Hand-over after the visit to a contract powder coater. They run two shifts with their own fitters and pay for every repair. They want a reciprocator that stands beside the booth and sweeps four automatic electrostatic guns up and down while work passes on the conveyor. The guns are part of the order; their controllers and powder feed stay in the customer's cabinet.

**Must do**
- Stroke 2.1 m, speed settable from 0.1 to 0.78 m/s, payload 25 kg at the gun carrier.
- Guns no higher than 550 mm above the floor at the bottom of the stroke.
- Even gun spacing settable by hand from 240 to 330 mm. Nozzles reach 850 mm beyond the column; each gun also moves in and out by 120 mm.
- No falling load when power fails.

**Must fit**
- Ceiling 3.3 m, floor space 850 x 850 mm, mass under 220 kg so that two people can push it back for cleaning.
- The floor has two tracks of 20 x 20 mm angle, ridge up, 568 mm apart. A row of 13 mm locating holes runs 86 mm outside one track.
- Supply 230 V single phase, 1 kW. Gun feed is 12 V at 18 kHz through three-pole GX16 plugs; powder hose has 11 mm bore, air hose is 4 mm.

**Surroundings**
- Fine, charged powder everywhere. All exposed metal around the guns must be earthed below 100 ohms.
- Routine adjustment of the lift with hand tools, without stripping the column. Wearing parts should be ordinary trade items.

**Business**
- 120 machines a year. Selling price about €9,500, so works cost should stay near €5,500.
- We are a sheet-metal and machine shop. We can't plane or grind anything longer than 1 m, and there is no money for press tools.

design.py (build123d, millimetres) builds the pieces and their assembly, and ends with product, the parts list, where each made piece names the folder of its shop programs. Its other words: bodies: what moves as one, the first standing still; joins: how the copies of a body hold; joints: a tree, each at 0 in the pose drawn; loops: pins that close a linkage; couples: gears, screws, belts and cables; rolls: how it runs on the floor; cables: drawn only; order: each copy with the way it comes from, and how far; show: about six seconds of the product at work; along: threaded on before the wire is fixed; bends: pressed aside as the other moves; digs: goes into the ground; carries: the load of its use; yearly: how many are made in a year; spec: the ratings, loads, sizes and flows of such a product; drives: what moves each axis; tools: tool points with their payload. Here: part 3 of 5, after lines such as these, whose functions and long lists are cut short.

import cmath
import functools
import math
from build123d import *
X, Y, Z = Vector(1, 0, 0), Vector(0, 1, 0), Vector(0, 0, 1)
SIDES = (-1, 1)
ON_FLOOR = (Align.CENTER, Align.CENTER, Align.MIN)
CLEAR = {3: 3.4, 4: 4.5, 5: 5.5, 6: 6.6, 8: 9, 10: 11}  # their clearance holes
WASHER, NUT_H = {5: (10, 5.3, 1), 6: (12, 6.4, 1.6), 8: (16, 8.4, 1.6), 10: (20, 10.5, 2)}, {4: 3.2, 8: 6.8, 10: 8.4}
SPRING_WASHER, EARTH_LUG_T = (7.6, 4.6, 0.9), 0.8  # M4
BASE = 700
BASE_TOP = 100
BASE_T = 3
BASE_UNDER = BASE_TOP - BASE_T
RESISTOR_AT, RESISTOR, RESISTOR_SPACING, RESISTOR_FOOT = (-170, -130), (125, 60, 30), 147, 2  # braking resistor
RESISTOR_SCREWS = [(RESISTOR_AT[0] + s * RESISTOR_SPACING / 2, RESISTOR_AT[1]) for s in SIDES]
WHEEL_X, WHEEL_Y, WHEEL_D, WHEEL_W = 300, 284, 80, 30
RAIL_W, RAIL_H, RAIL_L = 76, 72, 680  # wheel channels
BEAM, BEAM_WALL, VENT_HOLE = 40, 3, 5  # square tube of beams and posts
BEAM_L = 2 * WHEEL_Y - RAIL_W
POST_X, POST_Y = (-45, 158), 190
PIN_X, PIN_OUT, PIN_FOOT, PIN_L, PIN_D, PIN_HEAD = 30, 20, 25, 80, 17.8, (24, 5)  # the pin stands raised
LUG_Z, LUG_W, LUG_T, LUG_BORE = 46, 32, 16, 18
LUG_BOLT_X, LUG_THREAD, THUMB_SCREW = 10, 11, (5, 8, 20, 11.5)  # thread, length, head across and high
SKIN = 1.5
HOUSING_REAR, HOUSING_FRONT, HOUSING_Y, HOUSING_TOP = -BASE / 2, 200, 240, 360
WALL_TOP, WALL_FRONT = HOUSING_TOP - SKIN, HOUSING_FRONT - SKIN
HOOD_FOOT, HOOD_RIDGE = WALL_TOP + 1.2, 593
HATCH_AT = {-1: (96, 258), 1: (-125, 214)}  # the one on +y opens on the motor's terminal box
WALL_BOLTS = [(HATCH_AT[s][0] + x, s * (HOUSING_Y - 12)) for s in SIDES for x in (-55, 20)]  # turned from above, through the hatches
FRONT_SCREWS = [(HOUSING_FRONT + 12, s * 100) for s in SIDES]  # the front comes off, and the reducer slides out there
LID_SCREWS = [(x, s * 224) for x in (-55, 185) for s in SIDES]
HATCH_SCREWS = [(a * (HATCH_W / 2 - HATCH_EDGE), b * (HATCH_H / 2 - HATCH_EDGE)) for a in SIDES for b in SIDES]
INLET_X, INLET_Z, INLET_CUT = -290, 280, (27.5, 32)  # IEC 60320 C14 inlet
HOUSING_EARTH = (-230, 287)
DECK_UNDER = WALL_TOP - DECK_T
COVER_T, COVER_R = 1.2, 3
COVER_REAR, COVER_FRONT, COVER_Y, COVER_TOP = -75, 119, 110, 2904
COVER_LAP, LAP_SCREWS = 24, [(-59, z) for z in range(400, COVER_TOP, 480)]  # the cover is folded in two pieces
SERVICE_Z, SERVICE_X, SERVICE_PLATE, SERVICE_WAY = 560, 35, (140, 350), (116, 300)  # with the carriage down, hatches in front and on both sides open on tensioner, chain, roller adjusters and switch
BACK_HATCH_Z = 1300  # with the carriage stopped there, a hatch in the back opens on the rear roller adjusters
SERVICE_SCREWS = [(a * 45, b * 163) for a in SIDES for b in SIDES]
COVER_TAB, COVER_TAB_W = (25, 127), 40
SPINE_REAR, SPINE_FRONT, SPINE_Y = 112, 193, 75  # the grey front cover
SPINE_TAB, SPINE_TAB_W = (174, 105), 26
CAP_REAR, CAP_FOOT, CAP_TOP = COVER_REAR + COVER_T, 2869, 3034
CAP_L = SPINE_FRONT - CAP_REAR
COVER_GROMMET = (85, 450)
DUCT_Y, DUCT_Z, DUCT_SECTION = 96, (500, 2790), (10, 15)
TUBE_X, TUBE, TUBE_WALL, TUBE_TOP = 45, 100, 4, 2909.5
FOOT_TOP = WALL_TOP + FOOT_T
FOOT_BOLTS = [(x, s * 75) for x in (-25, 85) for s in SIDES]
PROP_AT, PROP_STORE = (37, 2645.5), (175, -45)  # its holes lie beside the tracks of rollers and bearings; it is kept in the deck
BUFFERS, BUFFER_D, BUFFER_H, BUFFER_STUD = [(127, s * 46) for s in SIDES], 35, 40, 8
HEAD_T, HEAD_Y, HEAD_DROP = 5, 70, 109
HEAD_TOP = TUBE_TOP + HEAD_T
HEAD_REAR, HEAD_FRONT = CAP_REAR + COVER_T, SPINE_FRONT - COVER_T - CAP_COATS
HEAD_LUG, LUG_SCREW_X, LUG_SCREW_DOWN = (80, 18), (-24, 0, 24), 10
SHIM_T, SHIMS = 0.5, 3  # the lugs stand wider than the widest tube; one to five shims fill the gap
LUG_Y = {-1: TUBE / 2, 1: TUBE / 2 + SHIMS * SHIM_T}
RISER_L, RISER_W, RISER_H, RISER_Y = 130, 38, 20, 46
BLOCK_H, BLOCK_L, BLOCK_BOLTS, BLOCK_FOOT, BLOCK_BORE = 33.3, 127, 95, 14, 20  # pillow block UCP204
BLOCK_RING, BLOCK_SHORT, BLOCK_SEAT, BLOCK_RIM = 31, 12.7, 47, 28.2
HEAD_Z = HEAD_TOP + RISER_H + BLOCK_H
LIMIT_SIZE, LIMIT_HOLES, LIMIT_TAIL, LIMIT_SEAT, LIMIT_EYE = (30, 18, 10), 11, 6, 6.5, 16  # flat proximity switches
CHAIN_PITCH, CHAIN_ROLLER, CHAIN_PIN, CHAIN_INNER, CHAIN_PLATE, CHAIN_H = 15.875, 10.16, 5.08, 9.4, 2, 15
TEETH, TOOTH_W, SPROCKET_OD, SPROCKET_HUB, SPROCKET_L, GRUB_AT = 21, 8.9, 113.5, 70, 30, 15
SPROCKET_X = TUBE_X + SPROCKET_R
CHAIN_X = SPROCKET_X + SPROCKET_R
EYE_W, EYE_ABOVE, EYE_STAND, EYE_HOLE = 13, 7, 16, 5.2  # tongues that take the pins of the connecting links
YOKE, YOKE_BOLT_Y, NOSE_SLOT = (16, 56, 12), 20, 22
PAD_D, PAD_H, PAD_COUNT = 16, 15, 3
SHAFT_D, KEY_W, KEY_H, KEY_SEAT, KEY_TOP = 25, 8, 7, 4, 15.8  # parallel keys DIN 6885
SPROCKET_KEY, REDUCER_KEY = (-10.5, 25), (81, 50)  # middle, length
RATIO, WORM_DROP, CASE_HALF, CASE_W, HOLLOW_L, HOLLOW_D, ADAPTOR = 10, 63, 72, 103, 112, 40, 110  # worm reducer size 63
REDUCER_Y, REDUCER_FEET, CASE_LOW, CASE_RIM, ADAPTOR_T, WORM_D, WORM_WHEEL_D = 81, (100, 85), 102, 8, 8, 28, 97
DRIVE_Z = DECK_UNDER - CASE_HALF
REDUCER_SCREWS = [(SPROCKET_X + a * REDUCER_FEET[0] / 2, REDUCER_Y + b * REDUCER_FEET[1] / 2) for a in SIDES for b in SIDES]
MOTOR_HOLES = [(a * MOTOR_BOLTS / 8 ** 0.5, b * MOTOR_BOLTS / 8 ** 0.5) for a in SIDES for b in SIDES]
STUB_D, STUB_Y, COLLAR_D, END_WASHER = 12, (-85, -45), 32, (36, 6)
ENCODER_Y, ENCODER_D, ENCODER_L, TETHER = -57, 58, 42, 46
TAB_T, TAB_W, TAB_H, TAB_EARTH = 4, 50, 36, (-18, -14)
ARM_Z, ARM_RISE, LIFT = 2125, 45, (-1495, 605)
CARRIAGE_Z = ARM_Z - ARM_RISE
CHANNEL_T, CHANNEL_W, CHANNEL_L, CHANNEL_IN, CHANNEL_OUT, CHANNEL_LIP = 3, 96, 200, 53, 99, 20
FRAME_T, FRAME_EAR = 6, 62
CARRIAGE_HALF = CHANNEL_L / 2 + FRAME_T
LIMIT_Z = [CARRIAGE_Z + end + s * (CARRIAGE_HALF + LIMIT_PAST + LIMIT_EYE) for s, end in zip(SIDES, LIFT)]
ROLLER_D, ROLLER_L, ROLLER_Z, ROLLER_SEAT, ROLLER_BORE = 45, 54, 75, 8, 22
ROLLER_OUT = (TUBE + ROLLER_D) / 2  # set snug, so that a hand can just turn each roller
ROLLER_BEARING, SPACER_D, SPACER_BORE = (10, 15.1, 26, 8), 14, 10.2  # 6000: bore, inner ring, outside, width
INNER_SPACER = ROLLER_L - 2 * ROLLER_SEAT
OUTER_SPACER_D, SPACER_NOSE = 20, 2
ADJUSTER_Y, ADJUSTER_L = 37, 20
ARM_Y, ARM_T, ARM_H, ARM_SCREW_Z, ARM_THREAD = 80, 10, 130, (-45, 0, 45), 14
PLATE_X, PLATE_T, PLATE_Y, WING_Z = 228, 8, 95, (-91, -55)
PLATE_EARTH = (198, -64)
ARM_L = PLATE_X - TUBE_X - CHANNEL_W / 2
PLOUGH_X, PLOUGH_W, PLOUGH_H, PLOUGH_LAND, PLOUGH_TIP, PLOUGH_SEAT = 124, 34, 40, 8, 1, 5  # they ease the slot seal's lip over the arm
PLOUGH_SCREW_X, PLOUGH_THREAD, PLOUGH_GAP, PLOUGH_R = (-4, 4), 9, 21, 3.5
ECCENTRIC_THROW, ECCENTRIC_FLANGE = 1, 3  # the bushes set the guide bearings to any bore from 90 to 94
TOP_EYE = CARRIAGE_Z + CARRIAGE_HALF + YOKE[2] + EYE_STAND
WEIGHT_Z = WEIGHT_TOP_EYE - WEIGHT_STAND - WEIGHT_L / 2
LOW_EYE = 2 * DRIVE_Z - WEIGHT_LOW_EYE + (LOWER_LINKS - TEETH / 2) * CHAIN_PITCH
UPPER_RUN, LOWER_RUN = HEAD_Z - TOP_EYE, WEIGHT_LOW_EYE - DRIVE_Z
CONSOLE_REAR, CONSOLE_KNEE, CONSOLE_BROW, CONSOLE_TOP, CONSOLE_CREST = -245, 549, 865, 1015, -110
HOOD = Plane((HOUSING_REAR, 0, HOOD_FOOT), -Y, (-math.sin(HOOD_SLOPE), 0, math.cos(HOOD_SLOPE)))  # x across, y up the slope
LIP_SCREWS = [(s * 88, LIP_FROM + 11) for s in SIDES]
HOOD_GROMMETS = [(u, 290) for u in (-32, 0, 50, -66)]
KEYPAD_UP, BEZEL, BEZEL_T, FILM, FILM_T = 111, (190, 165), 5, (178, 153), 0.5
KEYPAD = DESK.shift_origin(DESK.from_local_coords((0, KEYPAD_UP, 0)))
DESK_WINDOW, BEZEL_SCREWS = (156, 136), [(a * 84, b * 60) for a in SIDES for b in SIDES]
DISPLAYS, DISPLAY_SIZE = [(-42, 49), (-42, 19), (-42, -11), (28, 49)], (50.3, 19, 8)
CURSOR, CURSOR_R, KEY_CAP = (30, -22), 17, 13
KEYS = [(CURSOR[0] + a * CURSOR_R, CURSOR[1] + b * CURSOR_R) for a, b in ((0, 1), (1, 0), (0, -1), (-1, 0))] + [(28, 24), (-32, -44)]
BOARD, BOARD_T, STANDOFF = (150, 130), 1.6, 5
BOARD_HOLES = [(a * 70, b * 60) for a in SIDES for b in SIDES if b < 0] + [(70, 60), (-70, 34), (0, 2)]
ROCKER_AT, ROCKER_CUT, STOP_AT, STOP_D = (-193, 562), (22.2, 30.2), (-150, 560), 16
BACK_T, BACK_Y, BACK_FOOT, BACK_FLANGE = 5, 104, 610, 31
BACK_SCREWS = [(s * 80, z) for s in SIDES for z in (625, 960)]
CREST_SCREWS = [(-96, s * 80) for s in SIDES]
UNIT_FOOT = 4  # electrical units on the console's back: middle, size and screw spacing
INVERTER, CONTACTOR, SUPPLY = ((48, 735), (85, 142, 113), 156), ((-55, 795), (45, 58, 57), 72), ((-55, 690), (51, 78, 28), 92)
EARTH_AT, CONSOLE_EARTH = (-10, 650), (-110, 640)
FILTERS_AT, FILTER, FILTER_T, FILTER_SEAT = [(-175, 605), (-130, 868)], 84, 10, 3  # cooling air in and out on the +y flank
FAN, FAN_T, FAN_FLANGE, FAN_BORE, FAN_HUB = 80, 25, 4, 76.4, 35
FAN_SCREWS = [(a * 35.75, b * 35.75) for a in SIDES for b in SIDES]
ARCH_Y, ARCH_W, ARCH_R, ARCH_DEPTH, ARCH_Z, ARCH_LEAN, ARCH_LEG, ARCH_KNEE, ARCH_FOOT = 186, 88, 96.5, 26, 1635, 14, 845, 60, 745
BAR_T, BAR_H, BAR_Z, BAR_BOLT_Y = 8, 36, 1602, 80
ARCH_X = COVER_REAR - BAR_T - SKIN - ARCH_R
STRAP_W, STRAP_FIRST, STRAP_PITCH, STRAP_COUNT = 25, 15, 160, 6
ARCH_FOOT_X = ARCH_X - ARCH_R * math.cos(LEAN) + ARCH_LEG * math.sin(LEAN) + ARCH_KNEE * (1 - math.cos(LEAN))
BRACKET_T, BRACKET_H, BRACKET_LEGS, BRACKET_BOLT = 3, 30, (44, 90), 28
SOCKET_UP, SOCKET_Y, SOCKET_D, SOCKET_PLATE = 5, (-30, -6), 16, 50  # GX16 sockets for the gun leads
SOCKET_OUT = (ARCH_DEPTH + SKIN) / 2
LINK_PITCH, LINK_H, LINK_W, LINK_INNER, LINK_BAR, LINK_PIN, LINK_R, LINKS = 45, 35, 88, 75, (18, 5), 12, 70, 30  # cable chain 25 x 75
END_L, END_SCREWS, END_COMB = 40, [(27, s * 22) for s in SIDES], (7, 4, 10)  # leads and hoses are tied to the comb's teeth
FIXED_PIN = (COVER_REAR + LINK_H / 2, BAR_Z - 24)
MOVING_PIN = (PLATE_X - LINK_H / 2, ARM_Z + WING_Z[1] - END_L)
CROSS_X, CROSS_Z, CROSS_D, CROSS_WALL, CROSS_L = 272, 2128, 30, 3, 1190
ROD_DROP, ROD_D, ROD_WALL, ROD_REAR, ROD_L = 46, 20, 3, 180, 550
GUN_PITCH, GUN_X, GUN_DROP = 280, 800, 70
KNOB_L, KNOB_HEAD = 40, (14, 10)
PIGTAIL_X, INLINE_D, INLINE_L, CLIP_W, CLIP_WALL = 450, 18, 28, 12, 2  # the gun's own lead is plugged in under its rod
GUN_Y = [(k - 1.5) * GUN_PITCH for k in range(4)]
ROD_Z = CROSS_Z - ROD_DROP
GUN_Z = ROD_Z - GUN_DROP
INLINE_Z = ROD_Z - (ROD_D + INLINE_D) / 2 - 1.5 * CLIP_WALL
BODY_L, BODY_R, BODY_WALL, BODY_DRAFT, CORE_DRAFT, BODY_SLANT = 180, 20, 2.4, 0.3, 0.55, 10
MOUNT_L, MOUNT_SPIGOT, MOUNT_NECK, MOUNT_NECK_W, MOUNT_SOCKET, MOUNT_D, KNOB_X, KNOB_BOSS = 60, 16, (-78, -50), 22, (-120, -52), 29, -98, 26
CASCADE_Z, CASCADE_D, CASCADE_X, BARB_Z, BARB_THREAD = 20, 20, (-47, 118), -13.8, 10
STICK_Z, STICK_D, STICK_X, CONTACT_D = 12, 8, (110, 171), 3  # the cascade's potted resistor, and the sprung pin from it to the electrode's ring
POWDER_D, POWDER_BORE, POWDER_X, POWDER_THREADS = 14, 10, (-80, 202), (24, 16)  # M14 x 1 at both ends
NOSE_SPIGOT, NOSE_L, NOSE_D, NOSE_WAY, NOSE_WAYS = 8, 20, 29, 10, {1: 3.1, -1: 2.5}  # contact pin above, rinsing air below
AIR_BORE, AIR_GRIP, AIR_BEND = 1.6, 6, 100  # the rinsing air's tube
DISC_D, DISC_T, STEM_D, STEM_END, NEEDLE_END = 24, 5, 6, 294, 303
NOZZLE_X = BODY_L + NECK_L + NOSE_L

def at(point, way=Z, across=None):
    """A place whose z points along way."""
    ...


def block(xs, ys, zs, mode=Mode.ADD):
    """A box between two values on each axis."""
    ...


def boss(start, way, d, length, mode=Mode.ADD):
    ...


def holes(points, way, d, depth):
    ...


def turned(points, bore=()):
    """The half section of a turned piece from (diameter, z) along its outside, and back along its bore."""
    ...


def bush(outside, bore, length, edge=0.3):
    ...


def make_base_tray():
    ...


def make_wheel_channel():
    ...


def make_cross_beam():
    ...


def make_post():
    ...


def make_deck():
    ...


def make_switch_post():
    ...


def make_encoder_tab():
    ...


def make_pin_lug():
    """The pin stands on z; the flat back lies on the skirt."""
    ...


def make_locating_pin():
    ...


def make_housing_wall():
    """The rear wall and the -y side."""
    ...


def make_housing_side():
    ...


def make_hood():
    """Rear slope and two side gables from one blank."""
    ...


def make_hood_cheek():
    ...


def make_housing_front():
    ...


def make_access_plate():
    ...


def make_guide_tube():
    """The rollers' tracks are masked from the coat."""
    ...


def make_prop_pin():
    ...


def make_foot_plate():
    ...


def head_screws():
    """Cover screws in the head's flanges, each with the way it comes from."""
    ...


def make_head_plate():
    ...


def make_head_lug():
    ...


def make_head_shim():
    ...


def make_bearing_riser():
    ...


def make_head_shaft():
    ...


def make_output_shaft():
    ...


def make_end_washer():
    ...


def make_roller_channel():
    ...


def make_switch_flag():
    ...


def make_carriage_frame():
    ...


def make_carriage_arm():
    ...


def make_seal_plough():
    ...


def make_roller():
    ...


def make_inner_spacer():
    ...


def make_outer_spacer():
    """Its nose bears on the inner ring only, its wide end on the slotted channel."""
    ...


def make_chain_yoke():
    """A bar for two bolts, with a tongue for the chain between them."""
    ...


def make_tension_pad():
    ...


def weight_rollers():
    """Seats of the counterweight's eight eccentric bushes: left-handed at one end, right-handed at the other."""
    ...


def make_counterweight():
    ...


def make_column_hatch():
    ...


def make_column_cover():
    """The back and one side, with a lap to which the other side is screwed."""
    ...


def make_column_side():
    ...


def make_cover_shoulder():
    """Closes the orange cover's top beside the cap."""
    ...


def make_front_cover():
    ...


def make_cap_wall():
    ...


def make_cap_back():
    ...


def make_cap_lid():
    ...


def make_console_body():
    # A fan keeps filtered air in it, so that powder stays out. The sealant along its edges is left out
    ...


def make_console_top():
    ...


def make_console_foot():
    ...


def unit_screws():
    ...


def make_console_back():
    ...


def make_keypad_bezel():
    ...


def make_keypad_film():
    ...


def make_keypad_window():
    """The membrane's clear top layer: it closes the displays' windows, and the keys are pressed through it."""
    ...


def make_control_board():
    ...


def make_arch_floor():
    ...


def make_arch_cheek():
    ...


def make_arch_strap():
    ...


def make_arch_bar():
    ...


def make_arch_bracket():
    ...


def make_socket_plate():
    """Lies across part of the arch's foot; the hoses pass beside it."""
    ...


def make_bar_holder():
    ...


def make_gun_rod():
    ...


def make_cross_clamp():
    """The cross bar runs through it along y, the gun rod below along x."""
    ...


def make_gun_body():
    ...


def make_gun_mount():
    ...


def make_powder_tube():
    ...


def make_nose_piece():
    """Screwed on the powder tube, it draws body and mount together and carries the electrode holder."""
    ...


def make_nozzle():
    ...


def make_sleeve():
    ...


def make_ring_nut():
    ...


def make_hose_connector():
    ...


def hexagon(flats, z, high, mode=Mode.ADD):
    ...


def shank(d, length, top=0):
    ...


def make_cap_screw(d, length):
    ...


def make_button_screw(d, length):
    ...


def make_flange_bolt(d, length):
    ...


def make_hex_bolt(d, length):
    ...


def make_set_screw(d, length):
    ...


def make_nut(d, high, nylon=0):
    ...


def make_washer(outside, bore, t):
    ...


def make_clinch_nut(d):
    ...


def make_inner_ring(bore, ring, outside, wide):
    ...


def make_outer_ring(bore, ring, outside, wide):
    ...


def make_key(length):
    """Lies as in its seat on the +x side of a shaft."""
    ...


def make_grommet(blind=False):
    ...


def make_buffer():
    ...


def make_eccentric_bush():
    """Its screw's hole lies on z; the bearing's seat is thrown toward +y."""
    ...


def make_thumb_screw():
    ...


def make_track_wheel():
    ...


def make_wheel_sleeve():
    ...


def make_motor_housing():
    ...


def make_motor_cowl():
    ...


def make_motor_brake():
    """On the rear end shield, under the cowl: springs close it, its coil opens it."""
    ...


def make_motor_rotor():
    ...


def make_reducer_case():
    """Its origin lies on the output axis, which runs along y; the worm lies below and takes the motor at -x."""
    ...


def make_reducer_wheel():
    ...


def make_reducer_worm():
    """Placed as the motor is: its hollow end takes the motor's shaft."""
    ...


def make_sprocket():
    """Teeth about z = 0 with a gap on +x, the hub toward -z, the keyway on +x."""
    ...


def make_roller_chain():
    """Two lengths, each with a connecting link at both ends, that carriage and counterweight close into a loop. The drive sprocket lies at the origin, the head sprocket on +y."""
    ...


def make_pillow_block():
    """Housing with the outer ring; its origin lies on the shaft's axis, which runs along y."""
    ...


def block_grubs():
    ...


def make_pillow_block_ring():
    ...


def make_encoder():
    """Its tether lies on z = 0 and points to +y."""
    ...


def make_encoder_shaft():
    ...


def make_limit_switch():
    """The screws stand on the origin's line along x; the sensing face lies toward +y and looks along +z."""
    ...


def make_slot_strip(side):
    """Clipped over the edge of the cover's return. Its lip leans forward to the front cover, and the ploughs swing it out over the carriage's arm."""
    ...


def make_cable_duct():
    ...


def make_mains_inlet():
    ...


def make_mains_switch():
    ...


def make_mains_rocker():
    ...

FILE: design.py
def make_stop_switch():
    with BuildPart() as part:
        revolve(turned([(14, -26), (14, -15), (STOP_D, -15), (STOP_D, 0), (STOP_D + 2, 0), (STOP_D + 2, 2)]), Axis.Z)
        holes([(0, 0, -3)], Z, 12.2, 5)
        with Locations((0, 0, -29.5)), GridLocations(8, 0, 2, 1):
            Box(0.5, 2.8, 7)
    return part.part


def make_stop_button():
    with BuildPart() as part:
        revolve(turned([(12, -0.5), (12, 4.5), (STOP_D + 2, 4.5), (STOP_D + 2, 9)]), Axis.Z)
        fillet(part.edges().sort_by(Axis.Z)[-1], 3)
    return part.part


@functools.cache
def make_panel_nut():
    with BuildPart() as part:
        hexagon(18, 0, 2)
        holes([(0, 0, 0)], Z, SOCKET_D, 2)
    return part.part


def unit_case(unit):
    """A case on a foot with two screw holes; it stands on z = 0, with its terminals toward -y."""
    _, (wide, high, deep), spacing = unit
    block((-wide / 2, wide / 2), (-high / 2, high / 2), (0, deep))
    block((-12, 12), (-spacing / 2 - 6, spacing / 2 + 6), (0, UNIT_FOOT))
    holes([(0, s * spacing / 2, 0) for s in SIDES], Z, CLEAR[4], UNIT_FOOT)
    return wide, high, deep


def make_inverter():
    with BuildPart() as part:
        wide, high, deep = unit_case(INVERTER)
        with Locations((0, 0, 24)), GridLocations(8, 0, 9, 1):  # heat sink
            Box(5, high, 32, mode=Mode.SUBTRACT)
        block((-30, 30), (15, 55), (deep - 1, deep), Mode.SUBTRACT)  # its own keypad
    return part.part


def make_contactor():
    with BuildPart() as part:
        wide, high, deep = unit_case(CONTACTOR)
        for s in SIDES:
            block((-wide / 2, wide / 2), (s * (high / 2 - 12), s * high / 2), (deep - 14, deep), Mode.SUBTRACT)
            holes([(x, s * (high / 2 - 6), deep - 14) for x in (-17, -8.5, 0, 8.5, 17)], -Z, 6, 3)
    return part.part


def make_power_supply():
    with BuildPart() as part:
        wide, high, deep = unit_case(SUPPLY)
        block((-wide / 2, wide / 2), (-high / 2, 14 - high / 2), (deep - 10, deep), Mode.SUBTRACT)
        holes([(7.6 * k, 7 - high / 2, deep - 10) for k in range(-2, 3)], -Z, 5, 2)
        with Locations((0, 7, deep)), GridLocations(10, 9, 4, 6):
            Cylinder(2.5, 2, mode=Mode.SUBTRACT)
    return part.part


def make_fan_frame():
    """The air leaves past the struts at z = 0."""
    with BuildPart() as part:
        with BuildSketch(Plane.XY, Plane.XY.offset(FAN_T - FAN_FLANGE)):
            RectangleRounded(FAN, FAN, 3.5)
        extrude(amount=FAN_FLANGE)
        boss((0, 0, 0), Z, FAN - 0.4, FAN_T)
        holes([(0, 0, 0)], Z, FAN_BORE, FAN_T)
        boss((0, 0, 0), Z, FAN_HUB, 3)
        with PolarLocations(0, 2, angular_range=180):
            Box(FAN - 2, 4, 3, align=ON_FLOOR)
        holes([(*p, 0) for p in FAN_SCREWS], Z, 4.3, FAN_T)
    return part.part


def make_fan_rotor():
    with BuildPart() as part:
        boss((0, 0, 3.1), Z, FAN_HUB, FAN_T - 3.6)
        fillet(part.edges().sort_by(Axis.Z)[-1], 1.5)
        with Locations((0, 0, FAN_T / 2 + 1.5)), PolarLocations((FAN_HUB + FAN_BORE) / 4 - 3, 7):
            Box((FAN_BORE - FAN_HUB) / 2 + 2, 1.2, 20, rotation=(40, 0, 0))
    return part.part


@functools.cache
def make_fan_filter():
    """A slatted cover; the mat that lies in its back is left out"""
    with BuildPart() as part:
        with BuildSketch():
            RectangleRounded(FILTER, FILTER, 4)
        extrude(amount=FILTER_T)
        holes([(0, 0, 0)], Z, FAN_BORE, FILTER_T - 2)
        with GridLocations(0, 6, 1, 10):
            Box(FAN_BORE - 16, 4, FILTER_T, align=ON_FLOOR, mode=Mode.SUBTRACT)
        holes([(*p, 0) for p in FAN_SCREWS], Z, CLEAR[4], FILTER_SEAT)
        holes([(*p, FILTER_SEAT) for p in FAN_SCREWS], Z, 8.5, FILTER_T)
    return part.part


def make_braking_resistor():
    with BuildPart() as part:
        Box(*RESISTOR, align=ON_FLOOR)
        with Locations((0, 0, RESISTOR[2])), GridLocations(0, 6, 1, 9):  # ribs
            Box(RESISTOR[0], 3, 3, mode=Mode.SUBTRACT)
        Box(RESISTOR_SPACING + 18, 40, RESISTOR_FOOT, align=ON_FLOOR)
        holes([(s * RESISTOR_SPACING / 2, 0, 0) for s in SIDES], Z, CLEAR[5], RESISTOR_FOOT)
    return part.part


@functools.cache
def make_earth_terminal():
    with BuildPart() as part:
        Cylinder(4.25, EARTH_LUG_T, align=ON_FLOOR)
        block((-2, 2), (-9, 0), (0, EARTH_LUG_T))
        boss((0, -7.8, 2.45), -Y, 4.9, 10.5)
        holes([(0, 0, 0)], Z, 4.3, EARTH_LUG_T)
    return part.part


@functools.cache
def make_display():
    with BuildPart() as part:
        Box(*DISPLAY_SIZE, align=ON_FLOOR)
        with BuildSketch(Plane.XY.offset(DISPLAY_SIZE[2])):  # four digits of seven segments
            with GridLocations(11.4, 0, 4, 1):
                with GridLocations(0, 6.2, 1, 3):
                    Rectangle(5, 1.2)
                with GridLocations(6.6, 6.2, 2, 2):
                    Rectangle(1.2, 5)
        extrude(amount=-0.15, mode=Mode.SUBTRACT)
    return part.part


@functools.cache
def make_key_switch():
    with BuildPart() as part:
        Box(12, 12, 3.6, align=ON_FLOOR)
        Box(3.8, 3.8, 7.3, align=ON_FLOOR)
    return part.part


@functools.cache
def make_key_cap():
    with BuildPart() as part:
        boss((0, 0, 4.5), Z, KEY_CAP, STANDOFF + BEZEL_T + FILM_T - 4.55)
        fillet(part.edges().sort_by(Axis.Z)[-1], 1)
        Box(3.8, 3.8, 7.3, align=ON_FLOOR, mode=Mode.SUBTRACT)
    return part.part


@functools.cache
def make_standoff():
    with BuildPart() as part:
        revolve(turned(shank(3, 4)), Axis.Z)
        hexagon(5.5, 0, STANDOFF)
        holes([(0, 0, STANDOFF)], -Z, 3, 4)
    return part.part


@functools.cache
def make_lead_coupler():
    """Its flange lies under z = 0; a plug goes on at each end."""
    with BuildPart() as part:
        revolve(turned([(SOCKET_D, -12), (SOCKET_D, -2.5), (19, -2.5), (19, 0), (SOCKET_D, 0), (SOCKET_D, 11.5)]), Axis.Z)
        holes([(0, 0, 1), (0, 0, -14)], Z, 13.2, 10.5)
        with PolarLocations(3.8, 3):
            Cylinder(1, 19)
    return part.part


@functools.cache
def make_lead_plug():
    with BuildPart() as part:
        revolve(turned([(12.9, 1), (12.9, 11.5), (SOCKET_D, 11.5), (SOCKET_D, 4.5), (19, 4.5), (19, 15), (17, 15), (17, 29), (11, 32), (11, 40)]), Axis.Z)
        with PolarLocations(3.8, 3):
            Cylinder(1.03, 21, mode=Mode.SUBTRACT)
        block((-2.5, 2.5), (-8.5, 8.5), (34, 39))  # cable clamp
    return part.part


@functools.cache
def make_inline_socket():
    """Takes a plug as the coupler's upper end does; its cable leaves downward."""
    with BuildPart() as part:
        revolve(turned([(11, -INLINE_L), (11, 8 - INLINE_L), (INLINE_D, 11 - INLINE_L), (INLINE_D, 0), (SOCKET_D, 0), (SOCKET_D, 11.5)]), Axis.Z)
        holes([(0, 0, 1)], Z, 13.2, 10.5)
        with PolarLocations(3.8, 3):
            Cylinder(1, 19)
        block((-2.5, 2.5), (-8.5, 8.5), (1 - INLINE_L, 6 - INLINE_L))  # cable clamp
    return part.part


@functools.cache
def make_twin_clip():
    """The rod lies on z, the socket toward -x."""
    with BuildPart() as part:
        with BuildSketch():
            for x, d, way in ((0, ROD_D, Align.MIN), (INLINE_Z - ROD_Z, INLINE_D, Align.MAX)):
                with Locations((x, 0)):
                    Circle(d / 2 + CLIP_WALL)
                    Circle(d / 2, mode=Mode.SUBTRACT)
                    Rectangle(d, 0.8 * d, align=(way, Align.CENTER), mode=Mode.SUBTRACT)
        extrude(amount=-CLIP_W)
    return part.part


# ---------------------------------------------------------------- cable chain

def link_cheeks(pin, toward, inner):
    """A pair of side plates from a joint at x = pin to the link's waist: the inner ones carry the pivots, the outer ones their holes."""
    waist = [pin + toward * x for x in (LINK_H / 2 + 1.5, LINK_PITCH - LINK_H / 2 - 1.5)]
    for s in SIDES:
        ys = (LINK_INNER / 2 + 0.1, LINK_INNER / 2 + 3.1) if inner else (LINK_W / 2 - 3, LINK_W / 2)
        boss((pin, s * ys[0], 0), Y * s, LINK_H, 3)
        block((pin, waist[0]), (s * ys[0], s * ys[1]), (-LINK_H / 2, LINK_H / 2))
        block(waist, (s * (LINK_INNER / 2 - 0.1), s * LINK_W / 2), (-LINK_H / 2, LINK_H / 2))
        if inner:
            boss((pin, s * ys[0], 0), Y * s, LINK_PIN, LINK_W / 2 - ys[0] - 0.5)
        else:
            holes([(pin, s * ys[0], 0)], Y * s, LINK_PIN + 0.3, 3)


@functools.cache
def make_chain_link():
    with BuildPart() as part:
        link_cheeks(0, 1, False)
        link_cheeks(LINK_PITCH, -1, True)
        with Locations(*[(LINK_PITCH / 2, 0, s * (LINK_H - LINK_BAR[1]) / 2) for s in SIDES]):
            Box(LINK_BAR[0], LINK_INNER - 0.2, LINK_BAR[1])
    return part.part


@functools.cache
def make_chain_end(toward):
    """The chain runs toward +x: the first end (-1) has pivots, the last (1) has holes."""
    with BuildPart() as part:
        link_cheeks(0, toward, toward < 0)
        block((toward * (LINK_H / 2 + 1.5), toward * END_L), (-LINK_W / 2, LINK_W / 2), (-LINK_H / 2, LINK_H / 2))
        block((0, toward * END_L), (0.1 - LINK_INNER / 2, LINK_INNER / 2 - 0.1), (LINK_BAR[1] - LINK_H / 2, LINK_H / 2), Mode.SUBTRACT)
        holes([(toward * x, y, -LINK_H / 2) for x, y in END_SCREWS], Z, CLEAR[5], LINK_BAR[1])
        with Locations((toward * END_L, 0, 0)), GridLocations(0, END_COMB[2], 1, 7):
            Box(2 * END_COMB[0], END_COMB[1], LINK_H, mode=Mode.SUBTRACT)
    return part.part


@functools.cache
def link_angles(lift):
    """How each link of a hanging cable chain slopes, in degrees: a catenary, nowhere tighter than the links allow."""
    span = complex(MOVING_PIN[0] - FIXED_PIN[0], MOVING_PIN[1] + lift - FIXED_PIN[1])

    def slopes(sag, low):
        return [math.copysign(min(abs(u) / LINK_R, math.atan(abs(u) / sag)), u) for u in ((k + 0.5) * LINK_PITCH - low for k in range(LINKS))]

    def miss(sag, low):
        return sum(cmath.rect(LINK_PITCH, a) for a in slopes(sag, low)) - span

    sag, low = LINK_R / 2, (LINKS * LINK_PITCH - span.imag) / 2
    for _ in range(10):
        off = miss(sag, low)
        by_sag, by_low = (miss(sag + 0.01, low) - off) * 100, (miss(sag, low + 0.01) - off) * 100
        sag, low = sag - (off / by_low).imag / (by_sag / by_low).imag, low - (off / by_sag).imag / (by_low / by_sag).imag
    return [math.degrees(a) for a in slopes(sag, low)]


def link_bends(lift):
    angles = link_angles(lift)
    return [b - a for a, b in zip([-90] + angles, angles)]


def link_places(side):
    places, pin = [], Vector(FIXED_PIN[0], side * ARCH_Y, FIXED_PIN[1])
    for angle in link_angles(0):
        places.append(Pos(pin) * Rot(0, -angle, 0))
        pin += X.rotate(Axis.Y, -angle) * LINK_PITCH
    return places


# ---------------------------------------------------------------- bought parts of the gun

@functools.cache
def make_cascade():
    with BuildPart() as part:
        Cylinder(CASCADE_D / 2, CASCADE_X[1] - CASCADE_X[0], align=ON_FLOOR)
        chamfer(part.edges().filter_by(GeomType.CIRCLE), 1)
        boss((STICK_Z - CASCADE_Z, 0, STICK_X[0] - CASCADE_X[0]), Z, STICK_D, STICK_X[1] - STICK_X[0])
    return part.part


@functools.cache
def make_contact_pin():
    length = NOZZLE_X - DISC_T - STICK_X[1]
    with BuildPart() as part:
        revolve(turned([(CONTACT_D, 0), (CONTACT_D, length - 3), (2, length - 3), (2, length)]), Axis.Z)
    return part.part


@functools.cache
def make_electrode():
    """Contact ring, a vane across the powder's way, and the stem that holds the needle. The rinsing air passes through them to the needle."""
    stem = STEM_END - NOZZLE_X + DISC_T
    with BuildPart() as part:
        add(bush(DISC_D, POWDER_D, DISC_T, 0))
        Box(POWDER_D + 2, 2, DISC_T, align=ON_FLOOR)
        revolve(turned([(2, 0), (STEM_D, 8), (STEM_D, stem - 4), (2, stem), (1, stem), (0.3, stem + NEEDLE_END - STEM_END)]), Axis.Z)
    return part.part


@functools.cache
def make_spiral_gland():
    turns = [p for z in range(20, 52, 4) for p in ((14 - z / 10, z), (14 - z / 10, z + 2.5), (7, z + 2.5), (7, z + 4))]
    with BuildPart() as part:
        revolve(turned([(12, -8), (12, 5), (16, 5), (16, 17), *turns], [(5.2, 52), (5.2, -8)]), Axis.Z)
        hexagon(15, 0, 3.5)
        holes([(0, 0, 0)], Z, 5.2, 3.5)
    return part.part


@functools.cache
def make_air_barb():
    with BuildPart() as part:
        revolve(turned([(5, -BARB_THREAD), (5, 3), (4, 3), (4, 14), (4.8, 14), (3.6, 20)]), Axis.Z)
        hexagon(7, 0, 3)
        holes([(0, 0, -BARB_THREAD)], Z, 2.5, BARB_THREAD + 20)
    return part.part


@functools.cache
def make_air_tube():
    """From the barb's bore, under the powder tube and through the nose piece to the electrode's ring."""
    way = [(BARB_THREAD - AIR_GRIP - MOUNT_L, BARB_Z), (CASCADE_X[1], BARB_Z), (BODY_L - 10, -NOSE_WAY), (NOZZLE_X - DISC_T, -NOSE_WAY)]
    with BuildPart() as part:
        with BuildLine(Plane.XZ):
            FilletPolyline(*way, radius=AIR_BEND)
        with BuildSketch(Plane.YZ.offset(way[0][0])), Locations((0, BARB_Z)):
            Circle(NOSE_WAYS[-1] / 2)
            Circle(AIR_BORE / 2, mode=Mode.SUBTRACT)
        sweep()
    return part.part


@functools.cache
def make_clamp_knob():
    d, high = KNOB_HEAD
    with BuildPart() as part:
        revolve(turned(shank(8, KNOB_L) + [(d, 0), (d, high - 1), (d - 2, high)]), Axis.Z)
        with PolarLocations(d / 2 + 0.2, 12):
            Cylinder(0.9, high, align=ON_FLOOR, mode=Mode.SUBTRACT)
    return part.part


# ---------------------------------------------------------------- places

def turn(degrees, axis=Axis.Z):
    return Location((0, 0, 0), axis.direction, degrees)


def up(z):
    return Pos(0, 0, z)


def shaft_place(z, side, run):
    """A sprocket's shaft, turned so that the teeth meet the chain."""
    return at((SPROCKET_X, 0, z), Y, (X * side).rotate(Axis.Y, -(-run / CHAIN_PITCH % 1) * 360 / TEETH))


def on_hood(point, out=0):
    return HOOD.location * Pos(*point, out)


def on_keypad(point, out=0):
    return KEYPAD.location * Pos(*point, out)


def on_back(point, out=0):
    return at((COVER_REAR - BACK_T - out, *point), -X, -Y)


OVER = Rot(180, 0, 0)
WHEELS = [at((a * WHEEL_X, b * WHEEL_Y, WHEEL_D / 2), Y * b, X) for a in SIDES for b in SIDES]
PIN_PLACE = Pos(PIN_X, -BASE / 2 - PIN_OUT, LUG_Z)
HATCHES = [at((x, s * HOUSING_Y, z), Y * s, X * -s) for s, (x, z) in HATCH_AT.items()]
SERVICE_HATCHES = [at((SPINE_FRONT, 0, SERVICE_Z), X, Y), at((SERVICE_X, COVER_Y, SERVICE_Z), Y, -X), at((SERVICE_X, -COVER_Y, SERVICE_Z), -Y, X), at((COVER_REAR, 0, BACK_HATCH_Z), -X, -Y)]
DRIVE_SHAFT, HEAD_SHAFT = shaft_place(DRIVE_Z, -1, LOWER_RUN), shaft_place(HEAD_Z, 1, UPPER_RUN)
GRUBS = [at(way * (r + 16) - Z * GRUB_AT, way) for way, r in ((X, SHAFT_D / 2 - KEY_SEAT + KEY_H), (Y, SHAFT_D / 2 - 0.01))]
MOTOR = at((SPROCKET_X - ADAPTOR, REDUCER_Y, DRIVE_Z - WORM_DROP), X, -Z)
ENCODER = at((SPROCKET_X, ENCODER_Y, DRIVE_Z), -Y, X)
LIMITS = [at((HEAD_REAR + HEAD_T, 0, z), X, Y * -s) for s, z in zip(SIDES, LIMIT_Z)]
LUG_SEATS = [at((TUBE_X + x, s * (LUG_Y[s] + HEAD_T), TUBE_TOP - LUG_SCREW_DOWN), Y * s) for s in SIDES for x in LUG_SCREW_X]
LIMIT_SCREWS = [place * Pos(s * LIMIT_HOLES / 2, 0, LIMIT_SEAT) for place in LIMITS for s in SIDES]
BLOCK_SEATS = [Pos(SPROCKET_X + a * BLOCK_BOLTS / 2, b * RISER_Y, HEAD_TOP + RISER_H + BLOCK_FOOT) for a in SIDES for b in SIDES]

CHANNELS = [Pos(TUBE_X, 0, CARRIAGE_Z) * turn(90 * k) for k in range(4)]
ROLLERS = [channel * at((ROLLER_OUT, 0, s * ROLLER_Z), way, X) for channel, way in zip(CHANNELS, (Y, -Y, Y, Y)) for s in SIDES]  # the side channels' axle bolts are drawn out to the rear, away from the arms
ROLLER_ENDS = [place * side for place in ROLLERS for side in (Pos(), OVER)]
ADJUSTERS = [channel * at((0, a * ADJUSTER_Y, b * ROLLER_Z), X, Z) for channel in CHANNELS for a in SIDES for b in SIDES]
FLAG = at((TUBE_X - CHANNEL_OUT, 0, CARRIAGE_Z), -X, -Y)
PLOUGHS = [at((PLOUGH_X, a * (ARM_Y + ARM_T / 2), ARM_Z + b * ARM_H / 2), Z * b, X * a * b) for b in SIDES for a in SIDES]
WEIGHT_PLACE = Pos(TUBE_X, 0, WEIGHT_Z)
WEIGHT_SEATS = [WEIGHT_PLACE * seat for seat in weight_rollers()]
GUIDES = [seat * Pos(0, ECCENTRIC_THROW, 0) for seat in WEIGHT_SEATS]
YOKES = [at((CHAIN_X, 0, z - s * (YOKE[2] + EYE_STAND)), Z * s, X) for s, z in zip(SIDES, (LOW_EYE, TOP_EYE))]
TENSIONERS = [Pos(CHAIN_X, s * YOKE_BOLT_Y, CARRIAGE_Z - CHANNEL_L / 2) for s in SIDES]
PAD_STACK = PAD_COUNT * PAD_H + 2 * WASHER[8][2]
BLOCK_RINGS = [at((SPROCKET_X, s * (RISER_Y - BLOCK_SHORT), HEAD_Z), Y * s, Z) for s in SIDES]
BLOCK_GRUBS = [ring * grub for ring in BLOCK_RINGS for grub in block_grubs()]
BRACKET_SEATS = [at((ARCH_FOOT_X + BRACKET_BOLT, s * COVER_Y, ARCH_FOOT + BRACKET_H / 2), Y * s, X) for s in SIDES]
ARCHES = [Pos(ARCH_X, s * ARCH_Y, ARCH_Z) for s in SIDES]
STRAPS = [arch * turn(-ARCH_LEAN, Axis.Y) * at((-ARCH_R - ARCH_DEPTH, 0, -STRAP_FIRST - k * STRAP_PITCH), -X, Y) for arch in ARCHES for k in range(STRAP_COUNT)]
COUPLERS = [Pos(ARCH_FOOT_X - SOCKET_OUT, s * (ARCH_Y + y), ARCH_FOOT + SOCKET_UP - SKIN / 2) for s, y in zip((-1, -1, 1, 1), SOCKET_Y[::-1] + SOCKET_Y)]
FIXED_ENDS = [Pos(FIXED_PIN[0], s * ARCH_Y, FIXED_PIN[1]) * Rot(0, 90, 0) for s in SIDES]
MOVING_ENDS = [Pos(MOVING_PIN[0], s * ARCH_Y, MOVING_PIN[1]) * Rot(0, -90, 0) for s in SIDES]
LINK_PLACES = [place for s in SIDES for place in link_places(s)]
BOARD_TOP, BOARD_UNDER = -STANDOFF, -STANDOFF - BOARD_T
INLET = at((INLET_X, HOUSING_Y, INLET_Z), Y, -X)
ROCKER, STOP = [at((x, -COVER_Y, z), -Y, Z) for x, z in (ROCKER_AT, STOP_AT)]
FILTERS = [at((x, COVER_Y, z), Y, -X) for x, z in FILTERS_AT]
FAN_PLACE = FILTERS[0] * up(-SKIN - FAN_T)
EARTHS = {  # the lugs lie on spots that are masked from the coat
    "back": on_back(EARTH_AT),
    "frame": at((SPROCKET_X + TAB_EARTH[0], ENCODER_Y, DECK_UNDER + TAB_EARTH[1]), -Y, -Z),
    "carriage": at((PLATE_X + PLATE_T, PLATE_EARTH[0], ARM_Z + PLATE_EARTH[1]), X, Y),
    "housing": at((HOUSING_EARTH[0], HOUSING_Y - SKIN, HOUSING_EARTH[1]), -Y, -Z),
    "console": at((CONSOLE_EARTH[0], COVER_Y - SKIN, CONSOLE_EARTH[1]), -Y, X),
    "outside": at((CONSOLE_EARTH[0], COVER_Y, CONSOLE_EARTH[1]), Y, X),
}
EARTH_SEATS = [place * up(EARTH_LUG_T + SPRING_WASHER[2]) for place in list(EARTHS.values())[:-1]]
CLAMPS = [Pos(CROSS_X, y, CROSS_Z) for y in GUN_Y]
GUNS = [Pos(GUN_X, y, GUN_Z) for y in GUN_Y]
PIGTAILS = [at((PIGTAIL_X, y, INLINE_Z), X, Z) for y in GUN_Y]


def along_guns(x, z=0, way=X):
    return [gun * at((x, 0, z), way, Z) for gun in GUNS]


if __name__ == "__main__":
    wheel_channel, cross_beam, post, access_plate = make_wheel_channel(), make_cross_beam(), make_post(), make_access_plate()
    head_lug, head_shim, bearing_riser, sprocket_key = make_head_lug(), make_head_shim(), make_bearing_riser(), make_key(SPROCKET_KEY[1])
    roller_channel, carriage_frame, carriage_arm, roller = make_roller_channel(), make_carriage_frame(), make_carriage_arm(), make_roller()
    inner_spacer, outer_spacer, chain_yoke, tension_pad = make_inner_spacer(), make_outer_spacer(), make_chain_yoke(), make_tension_pad()
    hood_cheek, cover_shoulder, column_hatch, seal_plough = make_hood_cheek(), make_cover_shoulder(), make_column_hatch(), make_seal_plough()
    arch_floor, arch_cheek, arch_strap, arch_bracket, socket_plate = make_arch_floor(), make_arch_cheek(), make_arch_strap(), make_arch_bracket(), make_socket_plate()
    bar_holder, cross_clamp, gun_rod, gun_body, gun_mount = make_bar_holder(), make_cross_clamp(), make_gun_rod(), make_gun_body(), make_gun_mount()
    powder_tube, nose_piece, nozzle, sleeve, ring_nut, hose_connector = make_powder_tube(), make_nose_piece(), make_nozzle(), make_sleeve(), make_ring_nut(), make_hose_connector()
    panel_screw, lock_nut, washer_6, washer_10 = make_button_screw(5, 10), make_nut(10, NUT_H[10], 3), make_washer(*WASHER[6]), make_washer(*WASHER[10])
    flange_bolt, washer_5, washer_8 = make_flange_bolt(8, 16), make_washer(*WASHER[5]), make_washer(*WASHER[8])
    assembly = Compound(children=[
        Pos() * make_base_tray(),  # Base tray-1
        *[Pos(0, s * WHEEL_Y, BASE_UNDER) * wheel_channel for s in SIDES],  # Wheel channel
        *[at((x, -BEAM_L / 2, BASE_UNDER - BEAM / 2), Y, -Z) * cross_beam for x in POST_X],  # Cross beam
        *[Pos(x, s * POST_Y, BASE_TOP) * post for x in POST_X for s in SIDES],  # Post
        up(DECK_UNDER) * make_deck(),  # Deck-1
        at((HEAD_REAR, 0, WALL_TOP), X, Y) * make_switch_post(),  # Switch post-1
        at((SPROCKET_X, ENCODER_Y + TAB_T, DECK_UNDER), -Y, X) * make_encoder_tab(),  # Encoder tab-1
        *[place * make_track_wheel() for place in WHEELS],  # Track wheel
        *[place * make_wheel_sleeve() for place in WHEELS],  # Wheel sleeve
        *[place * OVER * up(RAIL_W / 2) * make_hex_bolt(10, 90) for place in WHEELS],  # Wheel bolt
        *[place * up(RAIL_W / 2) * lock_nut for place in WHEELS],  # Wheel nut
        PIN_PLACE * make_pin_lug(),  # Pin lug-1
        *[at((PIN_X + s * LUG_BOLT_X, BASE_T - BASE / 2, LUG_Z), Y, Z) * make_hex_bolt(6, 12) for s in SIDES],  # Lug bolt
        PIN_PLACE * up(PIN_FOOT - LUG_Z) * make_locating_pin(),  # Locating pin-1
        PIN_PLACE * at((PIN_D / 2 + THUMB_SCREW[1], 0, 0), X) * make_thumb_screw(),  # Thumb screw-1
        *[at((*p, BASE_UNDER), -Z) * make_clinch_nut(5) for p in FRONT_SCREWS + RESISTOR_SCREWS],  # Tray nut
        Pos(*RESISTOR_AT, BASE_TOP) * make_braking_resistor(),  # Braking resistor-1
        *[Pos(*p, BASE_TOP + RESISTOR_FOOT) * panel_screw for p in RESISTOR_SCREWS],  # Resistor screw

        Pos(SPROCKET_X, REDUCER_Y, DRIVE_Z) * make_reducer_case(),  # Reducer case-1
        DRIVE_SHAFT * up(REDUCER_Y) * make_reducer_wheel(),  # Worm wheel-1
        MOTOR * make_reducer_worm(),  # Worm-1
        *[Pos(*p, DECK_UNDER - CASE_RIM) * OVER * flange_bolt for p in REDUCER_SCREWS],  # Reducer bolt
        MOTOR * make_motor_housing(),  # Motor housing-1
        MOTOR * make_motor_cowl(),  # Motor cowl-1
        MOTOR * make_motor_brake(),  # Motor brake-1
        MOTOR * make_motor_rotor(),  # Motor rotor-1
        *[MOTOR * Pos(*p, ADAPTOR_T) * make_hex_bolt(6, 16) for p in MOTOR_HOLES],  # Motor bolt
        DRIVE_SHAFT * make_output_shaft(),  # Output shaft-1
        DRIVE_SHAFT * up(REDUCER_KEY[0]) * make_key(REDUCER_KEY[1]),  # Reducer key-1
        DRIVE_SHAFT * up(REDUCER_Y + HOLLOW_L / 2) * make_end_washer(),  # End washer-1
        DRIVE_SHAFT * up(REDUCER_Y + HOLLOW_L / 2 + END_WASHER[1]) * make_hex_bolt(10, 25),  # End bolt-1
        *[place * up(SPROCKET_KEY[0]) * sprocket_key for place in (DRIVE_SHAFT, HEAD_SHAFT)],  # Sprocket key
        *[place * make_sprocket() for place in (DRIVE_SHAFT, HEAD_SHAFT)],  # Sprocket
        *[place * grub * make_set_screw(6, 16) for place in (DRIVE_SHAFT, HEAD_SHAFT) for grub in GRUBS],  # Sprocket screw
        ENCODER * make_encoder(),  # Encoder-1
        ENCODER * make_encoder_shaft(),  # Encoder shaft-1
        ENCODER * Pos(0, TETHER, 1) * make_button_screw(4, 6),  # Tether screw-1
        at((SPROCKET_X, 0, DRIVE_Z), -Y, X) * make_roller_chain(),  # Roller chain-1

        up(WALL_TOP) * make_foot_plate(),  # Foot plate-1
        Pos(TUBE_X, 0, FOOT_TOP) * make_guide_tube(),  # Guide tube-1
        *[Pos(*p, FOOT_TOP) * washer_8 for p in FOOT_BOLTS],  # Foot washer
        *[Pos(*p, FOOT_TOP + WASHER[8][2]) * make_hex_bolt(8, 25) for p in FOOT_BOLTS],  # Foot bolt
        *[at((*p, z), way) * make_buffer() for z, way in ((WALL_TOP, Z), (TUBE_TOP, -Z)) for p in BUFFERS],  # Buffer
        Pos(*PROP_STORE, WALL_TOP) * make_prop_pin(),  # Prop pin-1
        *[place * make_limit_switch() for place in LIMITS],  # Limit switch
        *[place * make_cap_screw(3, 10) for place in LIMIT_SCREWS],  # Limit screw
        up(HEAD_TOP) * make_head_plate(),  # Head plate-1
        *[at((TUBE_X, s * (LUG_Y[s] + HEAD_T / 2), TUBE_TOP), -Y, X) * head_lug for s in SIDES],  # Head lug
        *[at((TUBE_X, TUBE / 2 + (k + 0.5) * SHIM_T, TUBE_TOP), -Y, X) * head_shim for k in range(SHIMS)],  # Head shim
        *[seat * washer_5 for seat in LUG_SEATS],  # Head lug washer
        *[seat * up(WASHER[5][2]) * make_cap_screw(5, 12) for seat in LUG_SEATS],  # Head lug screw
        *[Pos(SPROCKET_X, s * RISER_Y, HEAD_TOP) * bearing_riser for s in SIDES],  # Bearing riser
        *[Pos(SPROCKET_X, s * RISER_Y, HEAD_Z) * make_pillow_block() for s in SIDES],  # Pillow block
        *[place * make_pillow_block_ring() for place in BLOCK_RINGS],  # Pillow block ring
        *[place * make_set_screw(6, 4) for place in BLOCK_GRUBS],  # Block grub screw
        *[seat * washer_10 for seat in BLOCK_SEATS],  # Block washer
        *[seat * up(WASHER[10][2]) * make_hex_bolt(10, 30) for seat in BLOCK_SEATS],  # Block bolt
        HEAD_SHAFT * make_head_shaft(),  # Head shaft-1

        *[place * roller_channel for place in CHANNELS],  # Roller channel
        *[Pos(TUBE_X, 0, CARRIAGE_Z + z) * carriage_frame for z in (-CARRIAGE_HALF, CHANNEL_L / 2)],  # Carriage frame
        *[at((PLATE_X - ARM_L, s * (ARM_Y + ARM_T / 2), ARM_Z), -Y, X) * carriage_arm for s in SIDES],  # Carriage arm
        *[place * seal_plough for place in PLOUGHS],  # Seal plough
        *[place * Pos(x, 0, PLOUGH_SEAT) * make_cap_screw(3, 12) for place in PLOUGHS for x in PLOUGH_SCREW_X],  # Plough screw
        FLAG * make_switch_flag(),  # Switch flag-1
        *[FLAG * Pos(s * ADJUSTER_Y, 0, SKIN) * make_button_screw(5, 6) for s in SIDES],  # Flag screw
        *[place * roller for place in ROLLERS],  # Roller
        *[place * up(-INNER_SPACER / 2) * inner_spacer for place in ROLLERS],  # Inner spacer
        *[end * up(INNER_SPACER / 2) * make_inner_ring(*ROLLER_BEARING) for end in ROLLER_ENDS],  # Roller inner ring
        *[end * up(INNER_SPACER / 2) * make_outer_ring(*ROLLER_BEARING) for end in ROLLER_ENDS],  # Roller outer ring
        *[end * up(INNER_SPACER / 2 + ROLLER_BEARING[3]) * outer_spacer for end in ROLLER_ENDS],  # Outer spacer
        *[place * OVER * up(CHANNEL_W / 2) * make_hex_bolt(10, 110) for place in ROLLERS],  # Axle bolt
        *[place * up(CHANNEL_W / 2) * lock_nut for place in ROLLERS],  # Axle nut
        *[place * up(ROLLER_OUT + OUTER_SPACER_D / 2 + ADJUSTER_L) * make_set_screw(5, ADJUSTER_L) for place in ADJUSTERS],  # Adjuster
        *[place * up(CHANNEL_OUT) * make_nut(5, 2.5) for place in ADJUSTERS],  # Adjuster nut
        *[place * chain_yoke for place in YOKES],  # Chain yoke
        *[YOKES[1] * Pos(0, s * YOKE_BOLT_Y, YOKE[2]) * make_hex_bolt(8, 40) for s in SIDES],  # Hanger bolt
        *[YOKES[1] * Pos(0, s * YOKE_BOLT_Y, -FRAME_T) * OVER * make_nut(8, NUT_H[8], 2.4) for s in SIDES],  # Hanger nut
        *[YOKES[0] * Pos(0, -s * YOKE_BOLT_Y, YOKE[2]) * make_hex_bolt(8, 120) for s in SIDES],  # Tension bolt
        *[place * up(z) * washer_8 for z in (0, PAD_STACK - WASHER[8][2]) for place in TENSIONERS],  # Pad washer
        *[place * up(WASHER[8][2] + k * PAD_H) * tension_pad for k in range(PAD_COUNT) for place in TENSIONERS],  # Tension pad
        *[place * up(PAD_STACK) * make_nut(8, NUT_H[8]) for place in TENSIONERS],  # Tension nut
        *[place * up(PAD_STACK + NUT_H[8]) * make_nut(8, 4) for place in TENSIONERS],  # Jam nut
        WEIGHT_PLACE * make_counterweight(),  # Counterweight-1
        *[place * make_inner_ring(*ROLLER_BEARING) for place in GUIDES],  # Guide inner ring
        *[place * make_outer_ring(*ROLLER_BEARING) for place in GUIDES],  # Guide outer ring
        *[seat * make_eccentric_bush() for seat in WEIGHT_SEATS],  # Eccentric bush
        *[seat * up(ROLLER_BEARING[3] + ECCENTRIC_FLANGE) * make_cap_screw(6, 20) for seat in WEIGHT_SEATS],  # Guide screw

        up(BASE_TOP) * make_housing_wall(),  # Housing wall-1
        up(BASE_TOP) * make_housing_side(),  # Housing side-1
        Pos() * make_hood(),  # Hood-1
        *[at((COVER_REAR - SKIN / 2, s * COVER_Y, HOOD_FOOT), X * s, Y * s) * hood_cheek for s in SIDES],  # Hood cheek
        up(BASE_TOP) * make_housing_front(),  # Housing front-1
        *[at((*p, BASE_UNDER), -Z) * make_clinch_nut(6) for p in WALL_BOLTS],  # Housing nut
        *[Pos(*p, BASE_TOP + SKIN) * washer_6 for p in WALL_BOLTS],  # Housing washer
        *[Pos(*p, BASE_TOP + SKIN + WASHER[6][2]) * make_hex_bolt(6, 12) for p in WALL_BOLTS],  # Housing bolt
        *[Pos(*p, HOUSING_TOP) * panel_screw for p in LID_SCREWS],  # Lid screw
        *[Pos(*p, BASE_TOP + SKIN) * panel_screw for p in FRONT_SCREWS],  # Front screw
        *[place * access_plate for place in HATCHES],  # Access plate
        *[place * Pos(*p, -SKIN) * OVER * make_clinch_nut(5) for place in HATCHES for p in HATCH_SCREWS],  # Hatch nut
        *[place * Pos(*p, SKIN) * panel_screw for place in HATCHES for p in HATCH_SCREWS],  # Hatch screw
        INLET * make_mains_inlet(),  # Mains inlet-1
        *[place * make_grommet() for place in [on_hood(p) for p in HOOD_GROMMETS] + [at((COVER_REAR, *COVER_GROMMET), -X)]],  # Grommet
        *[on_hood(p, -SKIN) * OVER * make_clinch_nut(5) for p in LIP_SCREWS],  # Hood nut

        up(HOUSING_TOP) * make_column_cover(),  # Column cover-1
        up(HOUSING_TOP) * make_column_side(),  # Column side-1
        *[at((x, COVER_Y - 2 * COVER_T, z), -Y) * make_clinch_nut(5) for x, z in LAP_SCREWS],  # Lap nut
        *[at((x, COVER_Y, z), Y) * panel_screw for x, z in LAP_SCREWS],  # Lap screw
        *[at((0, 0, COVER_TOP - COVER_T / 2), Z * s, X) * cover_shoulder for s in SIDES],  # Cover shoulder
        Pos() * make_slot_strip(-1),  # Right slot strip-1
        Pos() * make_slot_strip(1),  # Left slot strip-1
        Pos(CAP_REAR + DUCT_SECTION[0] / 2, DUCT_Y, DUCT_Z[0]) * make_cable_duct(),  # Cable duct-1
        *[at((CAP_REAR, *p), X) * make_clinch_nut(5) for p in BACK_SCREWS],  # Back nut
        *[place * make_clinch_nut(6) for place in [at((CAP_REAR, s * BAR_BOLT_Y, BAR_Z), X) for s in SIDES] + [seat * OVER * up(COVER_T) for seat in BRACKET_SEATS]],  # Arch nut
        up(HOUSING_TOP) * make_front_cover(),  # Front cover-1
        *[Pos(x, s * y, HOUSING_TOP + COVER_T) * panel_screw for x, y in (COVER_TAB, SPINE_TAB) for s in SIDES],  # Tab screw
        SERVICE_HATCHES[0] * column_hatch,  # Front hatch-1
        SERVICE_HATCHES[1] * column_hatch,  # Side hatch-1
        SERVICE_HATCHES[2] * column_hatch,  # Right hatch-1
        SERVICE_HATCHES[3] * column_hatch,  # Back hatch-1
        *[place * Pos(*p, -COVER_T) * OVER * make_clinch_nut(5) for place in SERVICE_HATCHES for p in SERVICE_SCREWS],  # Service nut
        *[place * Pos(*p, COVER_T) * make_button_screw(5, 6) for place in SERVICE_HATCHES for p in SERVICE_SCREWS],  # Service screw
        at((TUBE_X + PROP_AT[0], COVER_Y, PROP_AT[1]), Y) * make_grommet(True),  # Blind grommet-1
        Pos(CAP_REAR + CAP_L / 2, 0, CAP_FOOT) * make_cap_wall(),  # Cap wall-1
        Pos(CAP_REAR + CAP_L / 2, 0, CAP_FOOT) * turn(180) * make_cap_back(),  # Cap back-1
        Pos(CAP_REAR + CAP_L / 2, 0, CAP_TOP - COVER_T) * make_cap_lid(),  # Cap lid-1
        *[at((x, y, z), way) * panel_screw for x, ((_, y, z), way) in zip([COVER_REAR] * 2 + [SPINE_FRONT] * 4, head_screws())],  # Head screw

        Pos() * make_console_back(),  # Console back-1
        *[on_back(p) * panel_screw for p in BACK_SCREWS],  # Back screw
        on_back(INVERTER[0]) * make_inverter(),  # Inverter-1
        on_back(CONTACTOR[0]) * make_contactor(),  # Contactor-1
        on_back(SUPPLY[0]) * make_power_supply(),  # Power supply-1
        *[on_back(p, UNIT_FOOT) * make_cap_screw(4, 8) for p in unit_screws()],  # Unit screw
        *[place * make_earth_terminal() for place in EARTHS.values()],  # Earth terminal
        *[seat * up(-SPRING_WASHER[2]) * make_washer(*SPRING_WASHER) for seat in EARTH_SEATS],  # Earth washer
        *[seat * make_button_screw(4, 6) for seat in EARTH_SEATS[:2]],  # Earth screw
        EARTH_SEATS[2] * make_button_screw(4, 8),  # Bonding screw-1
        *[place * make_button_screw(4, 10) for place in (EARTHS["housing"] * OVER * up(SKIN), EARTHS["outside"] * up(EARTH_LUG_T))],  # Earth bolt
        *[seat * make_nut(4, NUT_H[4], 1.8) for seat in EARTH_SEATS[3:]],  # Earth nut
        Pos() * make_console_body(),  # Console body-1
        Pos() * make_console_top(),  # Console top-1
        Pos() * make_console_foot(),  # Console foot-1
        FAN_PLACE * make_fan_frame(),  # Fan frame-1
        FAN_PLACE * make_fan_rotor(),  # Fan rotor-1
        *[place * make_fan_filter() for place in FILTERS],  # Fan filter
        *[place * Pos(*p, FILTER_SEAT) * make_button_screw(4, 16) for place in FILTERS for p in FAN_SCREWS],  # Filter screw
        *[place * Pos(*p, -SKIN - more) * OVER * make_nut(4, NUT_H[4], 1.8) for place, more in zip(FILTERS, (FAN_FLANGE, 0)) for p in FAN_SCREWS],  # Filter nut
        *[on_hood(p, SKIN) * panel_screw for p in LIP_SCREWS],  # Lip screw
        *[Pos(*p, CONSOLE_TOP) * panel_screw for p in CREST_SCREWS],  # Crest screw
        KEYPAD.location * make_keypad_bezel(),  # Keypad bezel-1
        KEYPAD.location * up(BEZEL_T) * make_keypad_film(),  # Keypad film-1
        KEYPAD.location * up(BEZEL_T + FILM_T) * make_keypad_window(),  # Keypad window-1
        *[on_keypad(p, -SKIN) * OVER * make_button_screw(4, 6) for p in BEZEL_SCREWS],  # Bezel screw
        *[on_keypad(p) * OVER * make_standoff() for p in BOARD_HOLES],  # Standoff
        KEYPAD.location * up(BOARD_UNDER) * make_control_board(),  # Control board-1
        *[on_keypad(p, BOARD_UNDER) * OVER * make_button_screw(3, 5) for p in BOARD_HOLES],  # Board screw
        *[on_keypad(p, BOARD_TOP) * make_display() for p in DISPLAYS],  # Display
        *[on_keypad(p, BOARD_TOP) * make_key_switch() for p in KEYS],  # Key switch
        *[on_keypad(p, BOARD_TOP) * make_key_cap() for p in KEYS],  # Key cap
        ROCKER * make_mains_switch(),  # Mains switch-1
        ROCKER * up(1.1) * Rot(0, -8, 0) * make_mains_rocker(),  # Mains rocker-1
        STOP * make_stop_switch(),  # Stop switch-1
        STOP * make_stop_button(),  # Stop button-1
        STOP * OVER * up(SKIN) * make_panel_nut(),  # Stop nut-1

        Pos(COVER_REAR, 0, BAR_Z) * make_arch_bar(),  # Arch bar-1
        *[arch * arch_floor for arch in ARCHES],  # Arch floor
        *[arch * Pos(0, s * (ARCH_W - SKIN) / 2, 0) * arch_cheek for arch in ARCHES for s in SIDES],  # Arch cheek
        *[place * arch_strap for place in STRAPS],  # Arch strap
        *[at((ARCH_FOOT_X, s * COVER_Y, ARCH_FOOT + BRACKET_H / 2), Z * s, X) * arch_bracket for s in SIDES],  # Arch bracket
        *[at((ARCH_FOOT_X, s * ARCH_Y, ARCH_FOOT + SOCKET_UP), Z * s, X) * socket_plate for s in SIDES],  # Socket plate
        *[at((COVER_REAR - BAR_T, s * BAR_BOLT_Y, BAR_Z), -X) * make_button_screw(6, 16) for s in SIDES],  # Arch bar screw
